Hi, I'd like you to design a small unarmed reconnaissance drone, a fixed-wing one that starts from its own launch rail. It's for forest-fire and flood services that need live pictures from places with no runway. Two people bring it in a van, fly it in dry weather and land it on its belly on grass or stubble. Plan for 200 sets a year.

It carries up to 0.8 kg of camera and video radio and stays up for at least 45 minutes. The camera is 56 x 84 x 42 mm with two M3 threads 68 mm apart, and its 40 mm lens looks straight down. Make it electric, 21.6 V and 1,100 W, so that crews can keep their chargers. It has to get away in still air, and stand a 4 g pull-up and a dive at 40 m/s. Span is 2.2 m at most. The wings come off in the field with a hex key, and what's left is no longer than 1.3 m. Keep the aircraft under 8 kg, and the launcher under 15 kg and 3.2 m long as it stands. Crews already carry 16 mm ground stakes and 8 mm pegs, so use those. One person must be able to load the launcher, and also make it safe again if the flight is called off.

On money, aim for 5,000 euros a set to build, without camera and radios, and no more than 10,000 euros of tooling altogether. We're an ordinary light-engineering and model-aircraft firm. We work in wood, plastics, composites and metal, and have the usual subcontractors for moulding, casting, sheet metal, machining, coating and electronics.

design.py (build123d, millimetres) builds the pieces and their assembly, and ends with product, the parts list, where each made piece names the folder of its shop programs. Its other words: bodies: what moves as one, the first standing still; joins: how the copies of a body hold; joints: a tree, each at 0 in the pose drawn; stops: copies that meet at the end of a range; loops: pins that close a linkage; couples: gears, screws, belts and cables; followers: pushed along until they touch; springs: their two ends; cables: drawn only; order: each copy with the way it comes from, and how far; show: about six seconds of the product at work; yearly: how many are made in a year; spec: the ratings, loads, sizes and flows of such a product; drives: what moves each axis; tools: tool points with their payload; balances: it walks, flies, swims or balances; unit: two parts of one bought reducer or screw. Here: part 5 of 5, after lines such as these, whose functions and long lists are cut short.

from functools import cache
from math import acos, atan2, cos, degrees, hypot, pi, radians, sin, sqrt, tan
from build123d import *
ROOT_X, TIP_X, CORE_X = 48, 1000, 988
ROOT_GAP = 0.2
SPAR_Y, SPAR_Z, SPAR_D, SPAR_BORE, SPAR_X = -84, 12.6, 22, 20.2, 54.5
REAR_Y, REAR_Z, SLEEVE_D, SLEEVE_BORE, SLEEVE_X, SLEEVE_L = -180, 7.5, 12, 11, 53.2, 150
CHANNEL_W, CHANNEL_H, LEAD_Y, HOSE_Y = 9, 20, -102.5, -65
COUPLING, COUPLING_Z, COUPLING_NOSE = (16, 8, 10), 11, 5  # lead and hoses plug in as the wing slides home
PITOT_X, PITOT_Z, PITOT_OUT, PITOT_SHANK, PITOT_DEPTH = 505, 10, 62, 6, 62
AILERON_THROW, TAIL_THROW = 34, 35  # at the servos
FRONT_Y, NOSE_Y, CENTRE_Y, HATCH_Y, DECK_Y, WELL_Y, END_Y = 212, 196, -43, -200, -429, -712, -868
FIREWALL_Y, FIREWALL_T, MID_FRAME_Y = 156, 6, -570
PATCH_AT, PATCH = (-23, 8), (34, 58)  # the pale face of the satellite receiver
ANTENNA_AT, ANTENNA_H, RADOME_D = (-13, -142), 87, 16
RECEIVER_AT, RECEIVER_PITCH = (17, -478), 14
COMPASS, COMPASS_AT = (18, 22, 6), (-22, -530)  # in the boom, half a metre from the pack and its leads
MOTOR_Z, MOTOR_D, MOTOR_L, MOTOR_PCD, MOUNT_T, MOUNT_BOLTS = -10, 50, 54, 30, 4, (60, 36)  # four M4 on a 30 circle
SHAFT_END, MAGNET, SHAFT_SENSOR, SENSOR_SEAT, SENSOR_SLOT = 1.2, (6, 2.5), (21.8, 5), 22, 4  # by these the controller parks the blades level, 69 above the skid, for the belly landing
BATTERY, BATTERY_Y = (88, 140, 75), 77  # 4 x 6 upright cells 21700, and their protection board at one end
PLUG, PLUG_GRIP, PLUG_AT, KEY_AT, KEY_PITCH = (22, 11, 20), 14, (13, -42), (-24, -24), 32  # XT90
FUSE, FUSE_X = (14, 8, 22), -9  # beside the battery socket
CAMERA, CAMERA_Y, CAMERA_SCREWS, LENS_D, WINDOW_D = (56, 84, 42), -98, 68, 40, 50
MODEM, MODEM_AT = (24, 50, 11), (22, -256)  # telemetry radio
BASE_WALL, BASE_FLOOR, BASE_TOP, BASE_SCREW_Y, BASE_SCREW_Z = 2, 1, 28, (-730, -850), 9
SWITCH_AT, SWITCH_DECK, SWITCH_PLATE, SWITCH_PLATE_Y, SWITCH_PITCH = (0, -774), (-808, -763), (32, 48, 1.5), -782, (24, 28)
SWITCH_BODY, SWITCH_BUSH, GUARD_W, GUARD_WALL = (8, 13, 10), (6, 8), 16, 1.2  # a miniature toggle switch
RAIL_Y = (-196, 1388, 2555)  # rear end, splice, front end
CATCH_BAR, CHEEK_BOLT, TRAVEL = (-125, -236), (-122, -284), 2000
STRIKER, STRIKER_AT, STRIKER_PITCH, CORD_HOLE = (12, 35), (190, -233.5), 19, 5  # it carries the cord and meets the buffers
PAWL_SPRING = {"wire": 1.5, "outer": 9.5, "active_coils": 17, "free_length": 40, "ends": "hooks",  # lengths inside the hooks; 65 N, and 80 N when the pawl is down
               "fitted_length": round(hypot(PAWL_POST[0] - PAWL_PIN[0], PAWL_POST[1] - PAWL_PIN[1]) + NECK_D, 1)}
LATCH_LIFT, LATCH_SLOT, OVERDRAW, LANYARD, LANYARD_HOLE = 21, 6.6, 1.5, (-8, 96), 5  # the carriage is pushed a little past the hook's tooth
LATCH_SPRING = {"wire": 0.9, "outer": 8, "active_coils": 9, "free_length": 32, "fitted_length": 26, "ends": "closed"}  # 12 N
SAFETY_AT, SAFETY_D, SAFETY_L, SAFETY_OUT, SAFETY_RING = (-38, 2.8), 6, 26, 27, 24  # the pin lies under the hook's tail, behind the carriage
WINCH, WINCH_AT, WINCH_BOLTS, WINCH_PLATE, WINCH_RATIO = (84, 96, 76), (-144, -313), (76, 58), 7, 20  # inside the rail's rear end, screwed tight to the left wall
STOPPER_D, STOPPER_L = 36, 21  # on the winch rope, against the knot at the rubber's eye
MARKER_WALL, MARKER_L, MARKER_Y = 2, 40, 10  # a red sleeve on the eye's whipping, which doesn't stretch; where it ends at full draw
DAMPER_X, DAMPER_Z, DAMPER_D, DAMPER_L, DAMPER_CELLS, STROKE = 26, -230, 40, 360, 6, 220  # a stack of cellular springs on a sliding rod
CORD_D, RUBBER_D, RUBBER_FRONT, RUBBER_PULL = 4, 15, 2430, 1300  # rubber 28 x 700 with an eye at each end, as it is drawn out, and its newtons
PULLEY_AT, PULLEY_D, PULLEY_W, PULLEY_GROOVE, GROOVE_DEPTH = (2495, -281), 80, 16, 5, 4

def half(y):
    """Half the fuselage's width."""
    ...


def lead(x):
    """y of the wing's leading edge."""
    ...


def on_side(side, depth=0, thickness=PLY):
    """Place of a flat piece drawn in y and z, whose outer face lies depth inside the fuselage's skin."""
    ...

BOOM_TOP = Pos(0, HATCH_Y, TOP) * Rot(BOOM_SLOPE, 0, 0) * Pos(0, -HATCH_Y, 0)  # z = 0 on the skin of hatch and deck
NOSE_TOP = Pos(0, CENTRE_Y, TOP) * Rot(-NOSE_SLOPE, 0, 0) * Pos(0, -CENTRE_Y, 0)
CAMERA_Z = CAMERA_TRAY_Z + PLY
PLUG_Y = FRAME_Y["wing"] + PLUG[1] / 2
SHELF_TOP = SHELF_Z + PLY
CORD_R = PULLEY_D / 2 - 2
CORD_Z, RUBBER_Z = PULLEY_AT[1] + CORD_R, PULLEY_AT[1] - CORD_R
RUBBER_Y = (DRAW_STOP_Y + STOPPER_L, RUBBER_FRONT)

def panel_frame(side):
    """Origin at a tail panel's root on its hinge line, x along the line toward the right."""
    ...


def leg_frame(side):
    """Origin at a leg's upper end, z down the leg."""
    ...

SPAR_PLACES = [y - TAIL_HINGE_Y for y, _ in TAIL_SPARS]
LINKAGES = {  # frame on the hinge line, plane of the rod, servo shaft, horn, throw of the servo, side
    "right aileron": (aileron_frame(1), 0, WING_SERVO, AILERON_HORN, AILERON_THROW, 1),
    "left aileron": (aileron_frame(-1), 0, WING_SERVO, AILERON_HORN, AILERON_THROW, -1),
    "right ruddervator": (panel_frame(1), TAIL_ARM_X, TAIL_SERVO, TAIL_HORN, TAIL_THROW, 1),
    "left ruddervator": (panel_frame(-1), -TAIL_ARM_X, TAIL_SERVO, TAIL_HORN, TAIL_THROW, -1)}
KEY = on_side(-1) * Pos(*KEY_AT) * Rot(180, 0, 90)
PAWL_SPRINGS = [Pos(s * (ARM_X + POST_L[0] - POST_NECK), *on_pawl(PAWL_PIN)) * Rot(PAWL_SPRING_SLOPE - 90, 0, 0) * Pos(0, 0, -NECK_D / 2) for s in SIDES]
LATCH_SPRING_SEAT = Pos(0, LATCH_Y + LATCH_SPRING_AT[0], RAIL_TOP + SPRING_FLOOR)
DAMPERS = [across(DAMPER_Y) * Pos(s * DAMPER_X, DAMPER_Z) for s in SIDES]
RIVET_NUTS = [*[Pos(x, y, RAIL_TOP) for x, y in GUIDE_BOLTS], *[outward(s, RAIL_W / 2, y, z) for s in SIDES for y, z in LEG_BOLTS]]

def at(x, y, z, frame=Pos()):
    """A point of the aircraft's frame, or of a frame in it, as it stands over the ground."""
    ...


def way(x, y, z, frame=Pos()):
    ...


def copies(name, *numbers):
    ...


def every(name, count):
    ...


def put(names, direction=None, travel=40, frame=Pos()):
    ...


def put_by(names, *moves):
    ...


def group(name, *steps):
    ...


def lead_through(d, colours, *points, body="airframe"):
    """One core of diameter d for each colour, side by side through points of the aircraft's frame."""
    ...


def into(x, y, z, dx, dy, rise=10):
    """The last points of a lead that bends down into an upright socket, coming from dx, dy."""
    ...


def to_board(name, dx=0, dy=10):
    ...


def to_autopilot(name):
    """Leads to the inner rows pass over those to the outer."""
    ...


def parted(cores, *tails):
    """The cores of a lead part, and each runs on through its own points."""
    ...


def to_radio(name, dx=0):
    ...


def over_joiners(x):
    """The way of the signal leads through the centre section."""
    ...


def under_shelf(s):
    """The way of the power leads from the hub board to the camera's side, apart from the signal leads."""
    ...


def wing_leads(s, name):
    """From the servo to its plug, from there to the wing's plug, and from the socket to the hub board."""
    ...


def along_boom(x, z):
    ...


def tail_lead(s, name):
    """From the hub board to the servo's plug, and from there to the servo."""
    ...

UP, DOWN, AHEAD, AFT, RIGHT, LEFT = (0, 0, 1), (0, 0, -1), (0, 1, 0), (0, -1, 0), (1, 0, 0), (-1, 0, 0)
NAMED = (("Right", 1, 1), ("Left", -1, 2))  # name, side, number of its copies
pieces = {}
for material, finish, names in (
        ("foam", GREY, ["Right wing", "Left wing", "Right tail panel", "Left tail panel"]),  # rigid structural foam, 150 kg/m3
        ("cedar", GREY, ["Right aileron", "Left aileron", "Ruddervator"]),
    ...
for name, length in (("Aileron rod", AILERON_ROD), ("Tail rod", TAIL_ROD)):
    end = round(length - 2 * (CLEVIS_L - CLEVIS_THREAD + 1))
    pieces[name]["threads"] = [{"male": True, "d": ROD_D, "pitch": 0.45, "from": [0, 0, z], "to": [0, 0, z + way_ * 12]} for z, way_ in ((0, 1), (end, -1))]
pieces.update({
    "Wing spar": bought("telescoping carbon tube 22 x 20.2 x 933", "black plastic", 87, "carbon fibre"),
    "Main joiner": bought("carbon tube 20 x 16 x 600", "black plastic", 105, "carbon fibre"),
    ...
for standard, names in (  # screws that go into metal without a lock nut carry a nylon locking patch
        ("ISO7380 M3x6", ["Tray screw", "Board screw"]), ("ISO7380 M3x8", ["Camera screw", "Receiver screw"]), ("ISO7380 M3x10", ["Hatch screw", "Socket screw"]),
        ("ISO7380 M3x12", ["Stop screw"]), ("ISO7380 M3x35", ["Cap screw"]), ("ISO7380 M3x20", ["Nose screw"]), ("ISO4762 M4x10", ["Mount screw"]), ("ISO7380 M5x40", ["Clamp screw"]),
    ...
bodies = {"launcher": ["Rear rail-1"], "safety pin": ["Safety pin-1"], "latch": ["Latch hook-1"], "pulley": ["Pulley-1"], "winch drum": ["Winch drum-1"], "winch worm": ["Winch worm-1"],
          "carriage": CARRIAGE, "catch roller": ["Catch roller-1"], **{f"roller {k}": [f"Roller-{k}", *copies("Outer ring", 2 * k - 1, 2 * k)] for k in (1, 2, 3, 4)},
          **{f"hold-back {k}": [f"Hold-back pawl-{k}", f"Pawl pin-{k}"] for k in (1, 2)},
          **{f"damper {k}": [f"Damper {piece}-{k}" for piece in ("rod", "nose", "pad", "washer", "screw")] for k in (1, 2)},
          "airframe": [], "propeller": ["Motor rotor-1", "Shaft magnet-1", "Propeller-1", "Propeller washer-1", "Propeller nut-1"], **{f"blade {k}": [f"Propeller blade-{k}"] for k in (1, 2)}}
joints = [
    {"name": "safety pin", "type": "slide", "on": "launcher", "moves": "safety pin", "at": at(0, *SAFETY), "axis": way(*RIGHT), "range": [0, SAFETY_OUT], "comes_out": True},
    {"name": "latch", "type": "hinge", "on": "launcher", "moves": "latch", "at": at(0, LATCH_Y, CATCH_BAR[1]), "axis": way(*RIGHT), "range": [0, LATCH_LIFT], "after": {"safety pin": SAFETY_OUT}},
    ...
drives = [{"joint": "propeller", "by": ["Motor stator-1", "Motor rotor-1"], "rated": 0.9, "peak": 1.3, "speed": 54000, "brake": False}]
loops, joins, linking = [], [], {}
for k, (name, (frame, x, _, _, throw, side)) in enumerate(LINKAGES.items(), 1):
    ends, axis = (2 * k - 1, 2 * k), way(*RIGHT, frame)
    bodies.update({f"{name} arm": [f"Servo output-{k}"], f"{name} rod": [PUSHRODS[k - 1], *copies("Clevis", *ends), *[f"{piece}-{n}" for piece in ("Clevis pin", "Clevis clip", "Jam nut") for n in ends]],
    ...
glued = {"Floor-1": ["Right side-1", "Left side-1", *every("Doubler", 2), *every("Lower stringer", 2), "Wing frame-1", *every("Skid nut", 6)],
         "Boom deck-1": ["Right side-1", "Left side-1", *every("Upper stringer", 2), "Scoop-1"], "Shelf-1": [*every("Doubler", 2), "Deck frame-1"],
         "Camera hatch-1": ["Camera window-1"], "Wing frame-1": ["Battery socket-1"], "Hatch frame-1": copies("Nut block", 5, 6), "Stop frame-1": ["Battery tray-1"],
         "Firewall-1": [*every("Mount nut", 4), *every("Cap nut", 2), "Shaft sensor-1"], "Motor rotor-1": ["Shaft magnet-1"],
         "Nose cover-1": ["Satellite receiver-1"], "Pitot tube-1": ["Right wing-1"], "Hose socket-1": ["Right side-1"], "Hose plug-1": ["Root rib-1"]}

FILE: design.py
taped = {"Floor-1": ["Current sensor-1", "Speed controller-1"], "Shelf-1": ["Telemetry radio-1", "Damping pad-1"], "Damping pad-1": ["Autopilot-1"],
         "Battery tray-1": ["Video radio-1", "Airspeed sensor-1", *every("Battery pad", 4)], "Firewall-1": every("Battery cushion", 2),
         "Wing frame-1": ["Avionics fuse-1"], "Boom deck-1": ["Compass-1"], "Joiner cover-1": ["Cover patch-1"], "Battery-1": ["Battery loop-1"],
         **{f"{seat}-{k}": [f"Servo plug-{k}"] for k, seat in enumerate(("Servo housing", "Servo housing", "Servo case", "Servo case"), 1)},
         "Right upper skin-1": ["Pitot tape-1", "Right servo cover-1"], "Left upper skin-1": ["Left servo cover-1"]}
for name, side, k in NAMED:
    glued[f"{name} side-1"] = [f"Doubler-{k}", f"Lower stringer-{k}", f"Upper stringer-{k}", "Deck frame-1", "Boom frame-1", "Tail frame-1", "Chin bumper-1", f"Wing socket-{k}",
                               *every("Launch rod", 2), "Wing tie-1", "Rear joiner-1", *copies("Nut block", k, k + 2)]
    glued[f"Doubler-{k}"] = ["Firewall-1", "Stop frame-1", "Wing frame-1", "Hatch frame-1", "Battery tray-1", f"Nut block-{k + 6}", f"Cover rail-{k}"]
    glued[f"{name} wing-1"] = [f"{piece}-{k}" for piece in ("Root rib", "Wing spar", "Rear sleeve", "Wing skin", "Root block", "Servo housing")] + [f"{name} tip-1", f"{name} upper skin-1"]
    glued[f"Root rib-{k}"] = [f"Wing plug-{k}", f"{name} upper skin-1"]
    glued[f"Wing spar-{k}"] = [f"{name} tip-1"]
    glued[f"{name} tail panel-1"] = [f"Front tail spar-{k}", f"Rear tail spar-{k}", f"Root strap-{k}"]
    glued[f"Leg-{k}"] = [f"Leg socket-{k}", f"Leg shoe-{k}"]
joins += [[a, b, "glue"] for a, others in (*glued.items(), *taped.items()) for b in others]
joins += [[f"Insert-{k}", f"Nut block-{k}" if k < 9 else "Nose cap-1", "press"] for k in range(1, 11)]  # knurled, and melted in
joins += [[f"Battery strap-{k}", piece, "tie"] for k in (1, 2) for piece in ("Battery-1", "Battery tray-1")]  # they close by hook and loop
joins += [["Arming key-1", "Arming socket-1", "press"], ["Battery plug-1", "Battery socket-1", "press"]]  # held by their spring contacts, and pulled by hand
joins += [*[[f"Joiner clamp-{k}", "Main joiner-1", "clamp"] for k in (1, 2)], ["Latch pin-1", "Latch bracket-1", "press"], ["Rail plug-1", "Front rail-1", "press"],
          *[[f"{pin}-{k}", piece, "press"] for k in (1, 2) for pin, piece in (("Spring post", f"Rear arm-{k}"), ("Pawl pin", f"Hold-back pawl-{k}"), ("Damper pad", f"Damper rod-{k}"))],
          *[[bush, "Damper channel-1", "press"] for bush in every("Damper bush", 4)],
          *[[f"Outer ring-{k}", f"Roller-{(k + 1) // 2}", "press"] for k in range(1, 9)], *[[nut, "Front rail-1", "crimp"] for nut in every("Rivet nut", len(RIVET_NUTS))]]


def wing_steps(name, side, k):
    out, link = (side, 0, 0), linking[f"{name.lower()} aileron"]
    return [group(f"{name.lower()} wing", put(f"{name} wing-1"), put([f"Wing spar-{k}", f"Rear sleeve-{k}", f"Root block-{k}"], DOWN), put(f"Wing skin-{k}", DOWN, 10),
                  put(f"Root rib-{k}", (-side, 0, 0), 10), put([f"Wing plug-{k}", *["Hose plug-1"] * (side > 0)], (-side, 0, 0), 15), put(f"{name} tip-1", out, 30),
                  put(f"{name} upper skin-1", UP), *[put("Pitot tube-1", AHEAD, 50), put("Pitot tape-1", UP)] * (side > 0), put(f"Servo housing-{k}", UP),
                  *link["servo"], put(f"{name} servo cover-1", UP), *link["surface"], *link["rod"]),
            put(f"@{name.lower()} wing", out, 270), put(f"Wing screw-{k}", UP)]


def tail_steps(name, side, k):
    frame, link = panel_frame(side), linking[f"{name.lower()} ruddervator"]
    return [group(f"{name.lower()} tail", put(f"{name} tail panel-1"), put([f"Front tail spar-{k}", f"Rear tail spar-{k}"], DOWN, 15, frame), put(f"Root strap-{k}", UP, 10, frame),
                  put(copies("Strap screw", 2 * k - 1, 2 * k), UP, 15, frame), *link["surface"]),
            put(f"@{name.lower()} tail", (side, 0, 0), 50, frame), put(f"Panel screw-{k}", UP, 15, frame), *link["rod"]]


aircraft = [
    put("Doubler-2"), group("firewall", put("Firewall-1"), put([*every("Mount nut", 4), *every("Cap nut", 2), "Shaft sensor-1"], AFT, 10), put(every("Battery cushion", 2), AFT, 10)), put("@firewall", RIGHT, 20),
    put(["Wing frame-1", "Hatch frame-1", "Battery tray-1", "Wing tie-1"], RIGHT, 40), put("Stop frame-1", RIGHT, 105),
    put("Doubler-1", RIGHT, 40), put("Right side-1", RIGHT, 40),
    group("left side", put("Left side-1"), put("Arming socket-1", UP, 30, KEY), put(every("Socket screw", 2), UP, 15, KEY), put(every("Socket nut", 2), DOWN, 25, KEY)),
    put("@left side", LEFT, 40),
    group("floor", put("Floor-1"), put(["Current sensor-1", "Speed controller-1", *every("Skid nut", 6)], UP, 20)),
    put("@floor", DOWN, 80), put(every("Launch rod", 2), RIGHT, 140), put(every("Lower stringer", 2), UP, 90), put(["Deck frame-1", "Boom frame-1", "Tail frame-1"], UP, 70),
    put(["Wing socket-1", "Hose socket-1"], RIGHT, 15), put("Wing socket-2", LEFT, 15),
    group("avionics", put("Shelf-1"), put(["Telemetry radio-1", "Damping pad-1", *every("Stand-off", 4)], UP, 15), put(every("Board nut", 4), DOWN, 15)),
    put_by("@avionics", (0, 4.5, 0), (0, 0, 70)), put(every("Upper stringer", 2), UP, 20), put(["Video radio-1", "Battery socket-1", "Avionics fuse-1", "Airspeed sensor-1", *every("Battery pad", 4)], UP, 100),
    put(["Autopilot-1", "Hub board-1"], UP, 60), put(every("Board screw", 4), UP, 50),
    put(every("Nut block", 8), UP, 30), put(every("Insert", 8), UP, 30), put(copies("Block screw", 1, 3), (0, 0, 1), 15, on_side(1)), put(copies("Block screw", 2, 4), (0, 0, -1), 15, on_side(-1)),
    put(every("Joiner clamp", 2), UP, 60), put("Main joiner-1", RIGHT, 370), put("Rear joiner-1", RIGHT, 260), put([*every("Joiner saddle", 2), *every("Cover rail", 2)], UP),
    put("Rail screw-1", (0, 0, 1), 15, on_side(1)), put("Rail screw-2", (0, 0, -1), 15, on_side(-1)),
    group("centre cover", put("Centre cover-1"), put(["Antenna stalk-1", "Antenna radome-1"], UP, 20), put("Antenna nut-1", DOWN, 15)),
    put("@centre cover", UP, 20), put("Joiner cover-1", UP, 20), put([*every("Clamp washer", 4), "Cover patch-1"], UP, 10),
    put([*every("Clamp screw", 4), *copies("Hatch screw", 5, 6), *every("Cover screw", 8)], UP, 50),
    group("boom deck", put("Boom deck-1"), put("Scoop-1", UP, 10), put(["Receiver-1", "Compass-1"], DOWN, 10), put(every("Receiver screw", 2), UP, 15, BOOM_TOP)), put("@boom deck", UP, 25),
    group("motor", put(["Motor stator-1", "Motor rotor-1"]), put(["Shaft magnet-1", "Motor mount-1"], AFT, 10), put(every("Motor screw", 4), AFT, 15)),
    put("@motor", AHEAD, 60), put(every("Mount screw", 4), AHEAD, 70), put("Chin bumper-1", (0, 0.55, -0.835), 50),
    group("nose cap", put("Nose cap-1"), put(copies("Insert", 9, 10), UP, 20, NOSE_TOP)), put("@nose cap", UP, 70), put(every("Cap screw", 2), AHEAD, 70),
    group("tail", put("Tail base-1"), put("Blade antenna-1", UP, 30), put(every("Blade screw", 2), RIGHT, 15), *linking["right ruddervator"]["servo"], *linking["left ruddervator"]["servo"],
          group("switch", put("Switch plate-1"), put("Safety switch-1", DOWN, 20), put("Switch guard-1", UP, 20), put("Switch nut-1", UP, 20)), put("@switch", UP, 25), put(every("Plate screw", 4), UP, 25),
          put("Tail cone-1", AFT, 30), put(every("Cone screw", 2), UP, 20), *[step for row in NAMED for step in tail_steps(*row)]),
    put("@tail", UP, 50), put(copies("Base screw", 1, 3), (0, 0, 1), 15, on_side(1)), put(copies("Base screw", 2, 4), (0, 0, -1), 15, on_side(-1)),
    *[step for row in NAMED for step in wing_steps(*row)],
    group("payload", put("Skid-1"), put("Camera hatch-1", UP, 10), put(["Camera window-1", *every("Isolator", 4)], UP, 20), put(every("Skid screw", 4), DOWN, 20),
          group("camera", put("Camera tray-1"), put("Camera-1", UP, 20), put(every("Camera screw", 2), DOWN, 15)), put("@camera", UP, 20), put(every("Tray screw", 4), UP, 60)),
    put("@payload", DOWN, 70), put(every("Skid bolt", 6), DOWN, 20),
    group("battery", put("Battery-1"), {"put": ["Battery loop-1"], "in_place": "wound"}), put("@battery", UP, 100),
    {"put": every("Battery strap", 2), "in_place": "wound"}, put("Battery plug-1", UP, 80),
    group("nose cover", put("Nose cover-1"), put("Satellite receiver-1", DOWN, 20, NOSE_TOP)), put("@nose cover", UP, 30), put(every("Nose screw", 4), UP, 30, NOSE_TOP),
    put("Hatch-1", UP, 15), put(every("Hatch screw", 4), UP, 20, BOOM_TOP),
    put(["Propeller-1", *every("Propeller blade", 2)], AHEAD), put("Propeller washer-1", AHEAD, 20), put("Propeller nut-1", AHEAD, 20), put("Arming key-1", UP, 20, KEY)]


def placed(steps):
    """The copies that these steps put in."""
    return [name for step in steps for name in (placed(step["steps"]) if "group" in step else step["put"]) if name[0] != "@"]


moving = {name for names in bodies.values() for name in names}
bodies["airframe"] = [name for name in placed(aircraft) if name not in moving]


def arm_steps(side, k):
    return [put([f"Rear arm-{k}", f"Front arm-{k}"], (side, 0, 0), 10), put([f"Cheek screw-{k}", f"Spring post-{k}"], (side, 0, 0), 20)]


def pawl_steps(side, k):
    out = (side, 0, 0)
    return [group(f"hold-back {k}", put(f"Hold-back pawl-{k}"), put(f"Pawl pin-{k}", out, 10)), put(f"@hold-back {k}", out, 20), put(f"Pawl screw-{k}", out, 15), put(f"Pawl spring-{k}", out, 15)]


def roller_steps(k):
    return [group(f"roller {k}", put(f"Roller-{k}"), *[put([f"Outer ring-{n}", f"Inner ring-{n}"], out, 15) for n, out in ((2 * k - 1, RIGHT), (2 * k, LEFT))]), put(f"@roller {k}", RIGHT, 110)]


order = [
    put("Rear rail-1"), put(every("Splice plate", 2), AHEAD, 120), put(copies("Splice screw", 1, 2), RIGHT, 15), put(copies("Splice screw", 5, 6), LEFT, 15),
    put("Front rail-1", AHEAD, 120), put(copies("Splice screw", 3, 4), RIGHT, 15), put(copies("Splice screw", 7, 8), LEFT, 15),
    put("Draw marker-1", AFT, 220), put("Rope stopper-1", AFT, 140), group("winch", put(["Winch-1", "Winch drum-1", "Winch worm-1"]), put("Draw stop-1", AHEAD, 10), put(every("Stop screw", 2), AHEAD, 20)),
    put("@winch", AFT, 120), put("Stake bracket-1", LEFT, 15), put(every("Bracket screw", 4), LEFT, 25), put(every("Winch screw", 4), RIGHT, 20),
    put("Foot-1", AFT, 80),
    group("carriage", put("Cheek-2"), *arm_steps(-1, 2), put([*every("Cross bar", 5), "Striker-1"], RIGHT, 10), put([*copies("Arm screw", 6, 7, 8, 9, 10), *copies("Axle screw", 3, 4)], LEFT, 30),
          put([*copies("Shim", 2, 4, 6, 8), "Catch spacer-2"], RIGHT, 110), put("Catch washer-2", RIGHT, 70), put(["Catch roller-1", "Catch ring-1"], RIGHT, 70),
          put("Catch washer-1", RIGHT, 50), *[step for k in (1, 2, 3, 4) for step in roller_steps(k)],
          put([*copies("Shim", 1, 3, 5, 7), "Catch spacer-1"], RIGHT, 50), put("Cheek-1", RIGHT, 10), *arm_steps(1, 1), put([*every("Arm screw", 5), *every("Axle screw", 2)], RIGHT, 30)),
    put("@carriage", AHEAD, RAIL_Y[2] + 220),
    group("latch", put("Latch bracket-1"), put("Latch spring-1", UP, 35), put("Latch hook-1", UP, 35), put("Latch pin-1", RIGHT, 25)),
    put("@latch", UP, 40), put(every("Latch screw", 4), UP, 50), put("Safety pin-1", RIGHT, SAFETY_OUT),
    put(every("Bridge", 2), UP, 190), put(copies("Bridge screw", 1, 2), RIGHT, 25), put(copies("Bridge screw", 3, 4), LEFT, 25),
    put(copies("Bridge nut", 1, 2), LEFT, 20), put(copies("Bridge nut", 3, 4), RIGHT, 20),
    put(every("Rivet nut", 4), UP, 20), put(copies("Rivet nut", 5, 6, 7, 8), RIGHT, 20), put(copies("Rivet nut", 9, 10, 11, 12), LEFT, 20), put("Leg socket-1", RIGHT, 10), put("Leg socket-2", LEFT, 10),
    *[put(copies(piece, *range(4 * k - 3, 4 * k + 1)), (side, 0, 0), 25) for piece in ("Limiter", "Leg screw") for _, side, k in NAMED],
    *[put(f"{piece}-{k}", UP, 60, leg_frame(side)) for _, side, k in NAMED for piece in ("Leg", "Leg shoe")],
    group("sheave", put("Cord keeper-1"), put(["Pulley-1", "Pulley hub-1"], AFT, 90), put("Pulley spacer-1", RIGHT, 10)), put_by("@sheave", (0, 0, -25), (0, 120, 0)),
    put("Pulley sleeve-1", LEFT, 45), put("Pulley bolt-1", RIGHT, 120), put("Pulley nut-1", LEFT, 25),
    group("damper channel", put("Damper channel-1"), put(copies("Damper bush", 1, 2), AHEAD, 15), put(copies("Damper bush", 3, 4), AFT, 15)),
    put("@damper channel", UP, 30), put(every("Channel screw", 4), UP, 45),
    *[step for k in (1, 2) for step in (group(f"damper {k}", put(f"Damper rod-{k}"), put(f"Damper nose-{k}", AFT, 20), put(f"Damper-{k}", AHEAD, 480)), put(f"@damper {k}", AFT, 110))],
    put(every("Damper pad", 2), AHEAD, 25), put(every("Damper washer", 2), AHEAD, 10), put(every("Damper screw", 2), AHEAD, 25), put("Rail plug-1", AHEAD, 20),
    group("aircraft", *aircraft), put_by("@aircraft", (0, 30, 0), (0, 0, 300)), *[step for _, side, k in NAMED for step in pawl_steps(side, k)]]

# Supply rails
#   21.6 V, 60 A, 80 A burst: battery > battery plug > arming key > current sensor > speed controller > three phases > motor (50 A, 70 A peak)
#     With the key out the motor is dead, while the avionics start and the aircraft is loaded
#   21.6 V, 1.5 A, 4 A peak: battery plug > avionics fuse (10 A) > hub board's fuse (5 A) > its three converters and the payload's fuse
#   21.6 V, 0.7 A: payload's fuse (1.5 A) > video radio > camera
#   6 V, 5 A, twice: hub board > the aileron servo and the ruddervator servo of one side (2 A each at stall, potentiometers inside)
#   5 V, 3 A: hub board > autopilot > satellite receiver, compass, airspeed sensor, current sensor, telemetry radio, receiver (1 A)
#   5 V, 0.01 A: speed controller > shaft sensor
# Signals
#   autopilot > hub board's gate > speed controller (throttle; at none it brakes, and parks the blades level by the shaft sensor, I2C)
#   autopilot > hub board > servos; autopilot <> camera (ground, trigger, serial pair for the position)
#   satellite receiver and telemetry radio <> autopilot (serial pairs); compass and airspeed sensor <> autopilot (I2C); current sensor (amperes, volts) and receiver > autopilot
#   safety switch > hub board's gate and autopilot: only while it is closed does the throttle pass, and may the autopilot arm
#     Open, unplugged or with a broken core it stops the motor; the servos stay alive, and the aircraft glides
#   camera > video radio > stalk antenna; telemetry radio > blade antenna; pitot tube > two hoses > airspeed sensor
RED, DARK, YELLOW, BLUE = "red rubber", "black rubber", "#d9a521 rubber", "#2456a6 rubber"
PAIR, SERVO_CORES, DATA_CORES, COAX, ROPE = (RED, DARK), (RED, DARK, YELLOW), (RED, DARK, YELLOW, BLUE), ["#8a5a3a rubber"], ["#b9b6a8 rubber"]
HOSE_D, HOSES = 2.5, ("clear", "clear")  # total and static pressure
MAIN_D, PHASE_D, PLUS_X, MINUS_X = 5.5, 4.5, PLUG_AT[0] - 5, PLUG_AT[0] + 5  # silicone wire, 10 and 12 AWG
leads = [
    *[lead_through(MAIN_D, [colour], (x, BATTERY_Y - BATTERY[1] / 2, 16), (x, -14, 17), (x, -31, 10), (x, PLUG_Y, -3), (x, PLUG_Y, PLUG_AT[1] + PLUG[2] + PLUG_GRIP)) for x, colour in zip((PLUS_X, MINUS_X), PAIR)],
    lead_through(MAIN_D, [RED], (PLUS_X, PLUG_Y, PLUG_AT[1]), (PLUS_X - 2, PLUG_Y, -51), (-4, -36, -57), (-13, -32, -50), (-17, -28, -37), (-23, -25, -30), (-31.7, -24, -29)),
    lead_through(MAIN_D, [RED], (-31.7, -24, -19), (-20, -23, -21), (-9, -21, -34), (-7, -20, -52), (-6, -14, -64), (-5, -2, -68)),
    lead_through(MAIN_D, [DARK], (MINUS_X, PLUG_Y, PLUG_AT[1]), (MINUS_X, PLUG_Y + 1, -50), (14, -28, -63), (8, -14, -68), (5, -2, -68)),
    *[lead_through(MAIN_D, [colour], (x, 26, -68), (x, 38, -68)) for x, colour in zip((-5, 5), PAIR)],
    *[lead_through(PHASE_D, [colour], (x, 94, -66), (x, 103, -62), (x, 111, -56), (x, 118, -54.2), (x, 139, -54.5), (x, 147, -54), (x, 154, -50.5), (x, 161, -44), (x, 165, -34.5))
      for x, colour in zip((-6.5, 0, 6.5), SERVO_CORES)],
    lead_through(2, [RED], (PLUS_X - 3, PLUG_Y - 2, PLUG_AT[1]), (4, -40, -45.5), (0, -40, -47), (FUSE_X + 5, -39.5, -45.5), (FUSE_X + 4, -39, PLUG_AT[1])),

    parted(lead_through(2, PAIR, *to_board("pack", -8, 7)[::-1], *under_shelf(-1), (-36, -70, -46), (-25, CENTRE_Y - 1.5, -56)),
           [(-17, -39, -52), (FUSE_X - 4, -39, -46), (FUSE_X - 4, -39, PLUG_AT[1])], [(-10, -40, -63), (13, -40.5, -61), (MINUS_X + 3, -40.5, -50), (MINUS_X + 3, PLUG_Y - 2, PLUG_AT[1])]),
    lead_through(1, DATA_CORES, (-12.5, 12, -66), (-23, 6, -64), (-28, -9, -61), (-29.5, -15.5, -53), (-29.5, -15.5, -30), (-28, -19, -4), (-10, -30, 13), *over_joiners(-6), *to_autopilot("sensor")),
    lead_through(1, (DARK, YELLOW), (-17, 44, -67), (-28, 34, -66), (-33, 0, -62), (-33, -15.5, -55), (-33, -15, -30), (-30, -16, -2), (-7, -28, 12), *over_joiners(-3)[:3],
                 (-2, REAR_Y, 15.5), (-1, HATCH_Y + 1.5, 11), (3, -217, 6), (6.5, -229, 4), (6.8, -256, 3), (6.5, -284, 3), (2, -298, 10), *to_board("throttle", 1)),
    lead_through(1, DATA_CORES, (0, FIREWALL_Y - 3, MOTOR_Z - SHAFT_SENSOR[0] / 2), (0, FIREWALL_Y - 3, -33), (0, FIREWALL_Y - 3, -39), (-4, 152.5, -44), (-13, 150.5, -50),
                 (-14, 143, -56.5), (-14, 130, -62.2), (-14, 119.8, -66.1), (-13, 108, -69), (-13, 94, -68)),
    lead_through(1, DATA_CORES, (PATCH_AT[0], -25, 32.8), (-23, -32, 28), (-26, -29, 18), (-33, -13, 12), (-36, -2, 17), (-27, 1, 22), (-18, -11, 24), (-9, -30, 24),  # a loop, to lay the nose cover aside
                 *over_joiners(0), *to_autopilot("satellite")),
    lead_through(1, DATA_CORES, (33, -22, -41), (33, -22, -34), (28, -26, 6), (16, -34, 20), *over_joiners(4), *to_autopilot("airspeed")),
    lead_through(1, DATA_CORES, (COMPASS_AT[0], COMPASS_AT[1] + 13, 29), (-20, -480, 26), (-14, DECK_Y, 21), (-14, -370, 28), (-22, -305, 29), *to_autopilot("compass")),
    lead_through(1, (DARK, YELLOW, BLUE, BLUE), *into(0, CAMERA_Y - CAMERA[1] / 2 + 8, CAMERA_Z + CAMERA[2] + 2, 0, -10, 7)[::-1], (-4, -162, -9), (-8, -172, -24), (-11, -177, -46),  # a loop, to lower the camera
                 (-19, -186, -47), (-22, -190, -24), (-22, HATCH_Y + 1.5, -5), (-22, -214, 18), *to_autopilot("camera")),
    lead_through(HOSE_D, HOSES, (PITOT_X, lead(PITOT_X) - 40, PITOT_Z), (PITOT_X, -60, PITOT_Z), (PITOT_X - 6, HOSE_Y - 1, PITOT_Z), (PITOT_X - 40, HOSE_Y, PITOT_Z), (100, HOSE_Y, COUPLING_Z),
                 (half(HOSE_Y) + ROOT_GAP + COUPLING[2], HOSE_Y, COUPLING_Z)),
    lead_through(HOSE_D, HOSES, (half(HOSE_Y) - COUPLING[2], HOSE_Y, COUPLING_Z), (38, HOSE_Y + 0.5, COUPLING_Z), (32, -56, 6), (32, CENTRE_Y - 1.5, -2), (33, -32, -16), (33, -26, -34), (33, -26, -41)),
    wing_leads(1, "right aileron"), wing_leads(-1, "left aileron"), tail_lead(1, "right tail"), tail_lead(-1, "left tail"),
    lead_through(1.2, (RED, DARK, *[YELLOW] * 6), *to_autopilot("hub")[::-1], *to_board("autopilot", -4)),
    lead_through(1.6, PAIR, *to_board("payload", 5)[::-1], (0, -345, 23), (22, -320, 19), *under_shelf(1), (35, -90, -26), (29, CENTRE_Y - 1.5, -8), (26, -22, 5), *to_radio("supply", 2)),
    lead_through(1.3, SERVO_CORES, *to_radio("camera")[::-1], (-2, -30, 4), (2, -50, -4), (9, -72, -10), (10, -110, -12), (0, -122, -12), (-9, -110, -12),  # a loop, to lower the camera
                 *into(0, CAMERA_Y + CAMERA[1] / 2 - 8, CAMERA_Z + CAMERA[2] + 2, -3, -10, 8)),
    lead_through(2.5, COAX, *to_radio("antenna")[::-1], (-11, -28, 15), *over_joiners(-10)[:2], (-12, -112, 22), (-13, -133, 19), (ANTENNA_AT[0], ANTENNA_AT[1] + 1, 25), (*ANTENNA_AT, 30)),
    lead_through(1, DATA_CORES, *into(MODEM_AT[0], MODEM_AT[1] + 18, SHELF_TOP + MODEM[2] + 1.5, -2, -8)[::-1], (12, -274, 20), (0, -284, 26), *to_autopilot("telemetry")),
    lead_through(1, SERVO_CORES, (RECEIVER_AT[0], RECEIVER_AT[1] + 12, 27), (16, -456, 25), (12, DECK_Y, 21), (-6, -370, 26), (-20, -305, 24), *to_autopilot("receiver")),
    lead_through(2.5, COAX, (MODEM_AT[0], MODEM_AT[1] - 29, -3), (21, -292, -2), (18, -302, 8), (17, -316, 22), (14, -370, 23), *along_boom(4, 19), (7, -765, 19), (7, -786, 19), (2, -806, 20), (0, -817, 20)),
    lead_through(1.2, PAIR, *to_board("switch", 0, -10)[::-1], *along_boom(-4, 19), (-3, -750, 19), (-1, -761, 15.5), (SWITCH_AT[0], SWITCH_AT[1] + 5, BASE_TOP - SWITCH_BODY[2] - 3)),
    lead_through(CORD_D, ROPE, (0, STRIKER_AT[0] - STRIKER[0] / 2, CORD_Z), (0, PULLEY_AT[0] - 60, CORD_Z),  # launch cord, knotted behind the striker
                 *[(0, PULLEY_AT[0] + CORD_R * sin(radians(a)), PULLEY_AT[1] + CORD_R * cos(radians(a))) for a in range(0, 181, 15)], (0, RUBBER_Y[1], RUBBER_Z), body=["carriage"] + ["launcher"] * 15),
    lead_through(RUBBER_D, [DARK], *[(0, y, RUBBER_Z) for y in (RUBBER_Y[0], MARKER_Y - MARKER_L / 2, RUBBER_Y[1])], body="launcher"),
    lead_through(CORD_D, ROPE, *[(0, y, RUBBER_Z) for y in (RUBBER_Y[0], RUBBER_Y[0] - STOPPER_L / 2, WINCH_AT[0])], body="launcher")]  # winch rope, through the stopper and the draw stop
cables = [core for cores in leads for core in cores]

product = {
    "name": "Fixed-wing reconnaissance drone on its launch rail",
    "yearly": 200,
    "pieces": pieces,
    "bodies": bodies,
    "joins": joins,
    "joints": joints,
    "loops": loops,
    "couples": [*[{"follows": f"roller {k}", "drive": "launch", "between": [f"Roller-{k}", "Rear rail-1"], "friction": True} for k in (1, 2)],
                {"follows": "winch drum", "drive": "winch", "ratio": 1 / WINCH_RATIO, "between": ["Winch drum-1", "Winch worm-1"], "unit": True}],
    "followers": [*[{"joint": f"damper {k}", "between": [f"Damper nose-{k}", "Striker-1"], "toward": -1} for k in (1, 2)],
                  *[{"joint": f"hold-back {k}", "between": [f"Hold-back pawl-{k}", "Launch rod-2"], "toward": -1} for k in (1, 2)]],
    "springs": [{"copy": "Latch spring-1", "from": ["launcher", at(0, 0, 0, LATCH_SPRING_SEAT)], "to": ["latch", at(0, 0, LATCH_SPRING["fitted_length"], LATCH_SPRING_SEAT)]},
                *[{"copy": f"Pawl spring-{k}", "from": [f"hold-back {k}", at(0, 0, 0, place)], "to": ["carriage", at(0, 0, PAWL_SPRING["fitted_length"], place)]} for k, place in enumerate(PAWL_SPRINGS, 1)],
                *[{"copy": f"Damper-{k}", "from": ["launcher", at(0, 0, 0, place)], "to": [f"damper {k}", at(0, 0, DAMPER_L, place)]} for k, place in enumerate(DAMPERS, 1)]],
    "stops": [{"joint": "launch", "at": 0, "between": ["Catch roller-1", "Latch bracket-1"]}, {"joint": "launch", "at": TRAVEL, "between": ["Striker-1", "Damper nose-1"]},
              *[{"joint": f"damper {k}", "at": end, "between": pair} for k in (1, 2) for end, pair in ((0, [f"Damper pad-{k}", f"Damper bush-{k}"]), (STROKE, [f"Damper nose-{k}", f"Damper-{k}"]))],
              *[{"joint": f"hold-back {k}", "at": 0, "between": [f"Hold-back pawl-{k}", f"Spring post-{k}"]} for k in (1, 2)],
              *[{"joint": "latch", "at": end, "between": ["Latch hook-1", "Latch bracket-1"]} for end in (0, LATCH_LIFT)],
              {"joint": "fly off", "at": 0, "between": ["Launch rod-2", "Rear arm-1"]}],
    "drives": drives,
    "tools": [{"on": "Camera-1", "at": at(0, CAMERA_Y, CAMERA_Z), "payload_kg": 0.8}],
    "balances": True,
    "cables": cables,
    "order": order,
    "show": [{"move": {"winch": -720, "right aileron servo": AILERON_THROW, "left aileron servo": -AILERON_THROW, "right ruddervator servo": TAIL_THROW, "left ruddervator servo": -TAIL_THROW}, "seconds": 0.8},
             {"move": {"winch": 0, **{f"{name} servo": -side * throw for name, (*_, throw, side) in LINKAGES.items()}}, "seconds": 1},
             {"move": {**{f"{name} servo": 0 for name in LINKAGES}, "safety pin": SAFETY_OUT}, "seconds": 0.8},
             {"move": {"latch": LATCH_LIFT}, "seconds": 0.5},
             {"move": {"launch": TRAVEL, "pulley": -round(degrees(TRAVEL / CORD_R)), "propeller": 2160}, "seconds": 1.6, "steady": True},
             {"move": {"fly off": 600, "propeller": 3960, "right ruddervator servo": -20, "left ruddervator servo": -20}, "seconds": 1.2, "steady": True}],
    "spec": {"grams": 19800,  # estimated: 6.9 kg of aircraft and 12.9 kg of launcher
             "volts": 21.6, "watts": 1100, "size": [2 * TIP_X, None, None],
             "work": [{"drive": f"{name} servo", "by": "motor", "out": name, "travel": 40 if "aileron" in name else 50, "newtons": 300, "rated": 1000} for name in LINKAGES],  # air loads in a dive at 40 m/s
             "loads": [*[{"on": f"{name} wing-1", "newtons": 135, "way": way(*DOWN), "at": at(side * 460, SPAR_Y, 30)} for name, side, _ in NAMED],
                       *[{"on": f"Rear tail spar-{k}", "newtons": 37, "way": way(*DOWN, panel_frame(side)), "at": at(side * 168, SPAR_PLACES[1], 3, panel_frame(side))} for _, side, k in NAMED],  # a pull-out at 40 m/s
                       {"on": "Striker-1", "newtons": RUBBER_PULL, "way": way(*AHEAD), "at": at(0, STRIKER_AT[0], CORD_Z)}]}}  # the launch rubber, drawn out
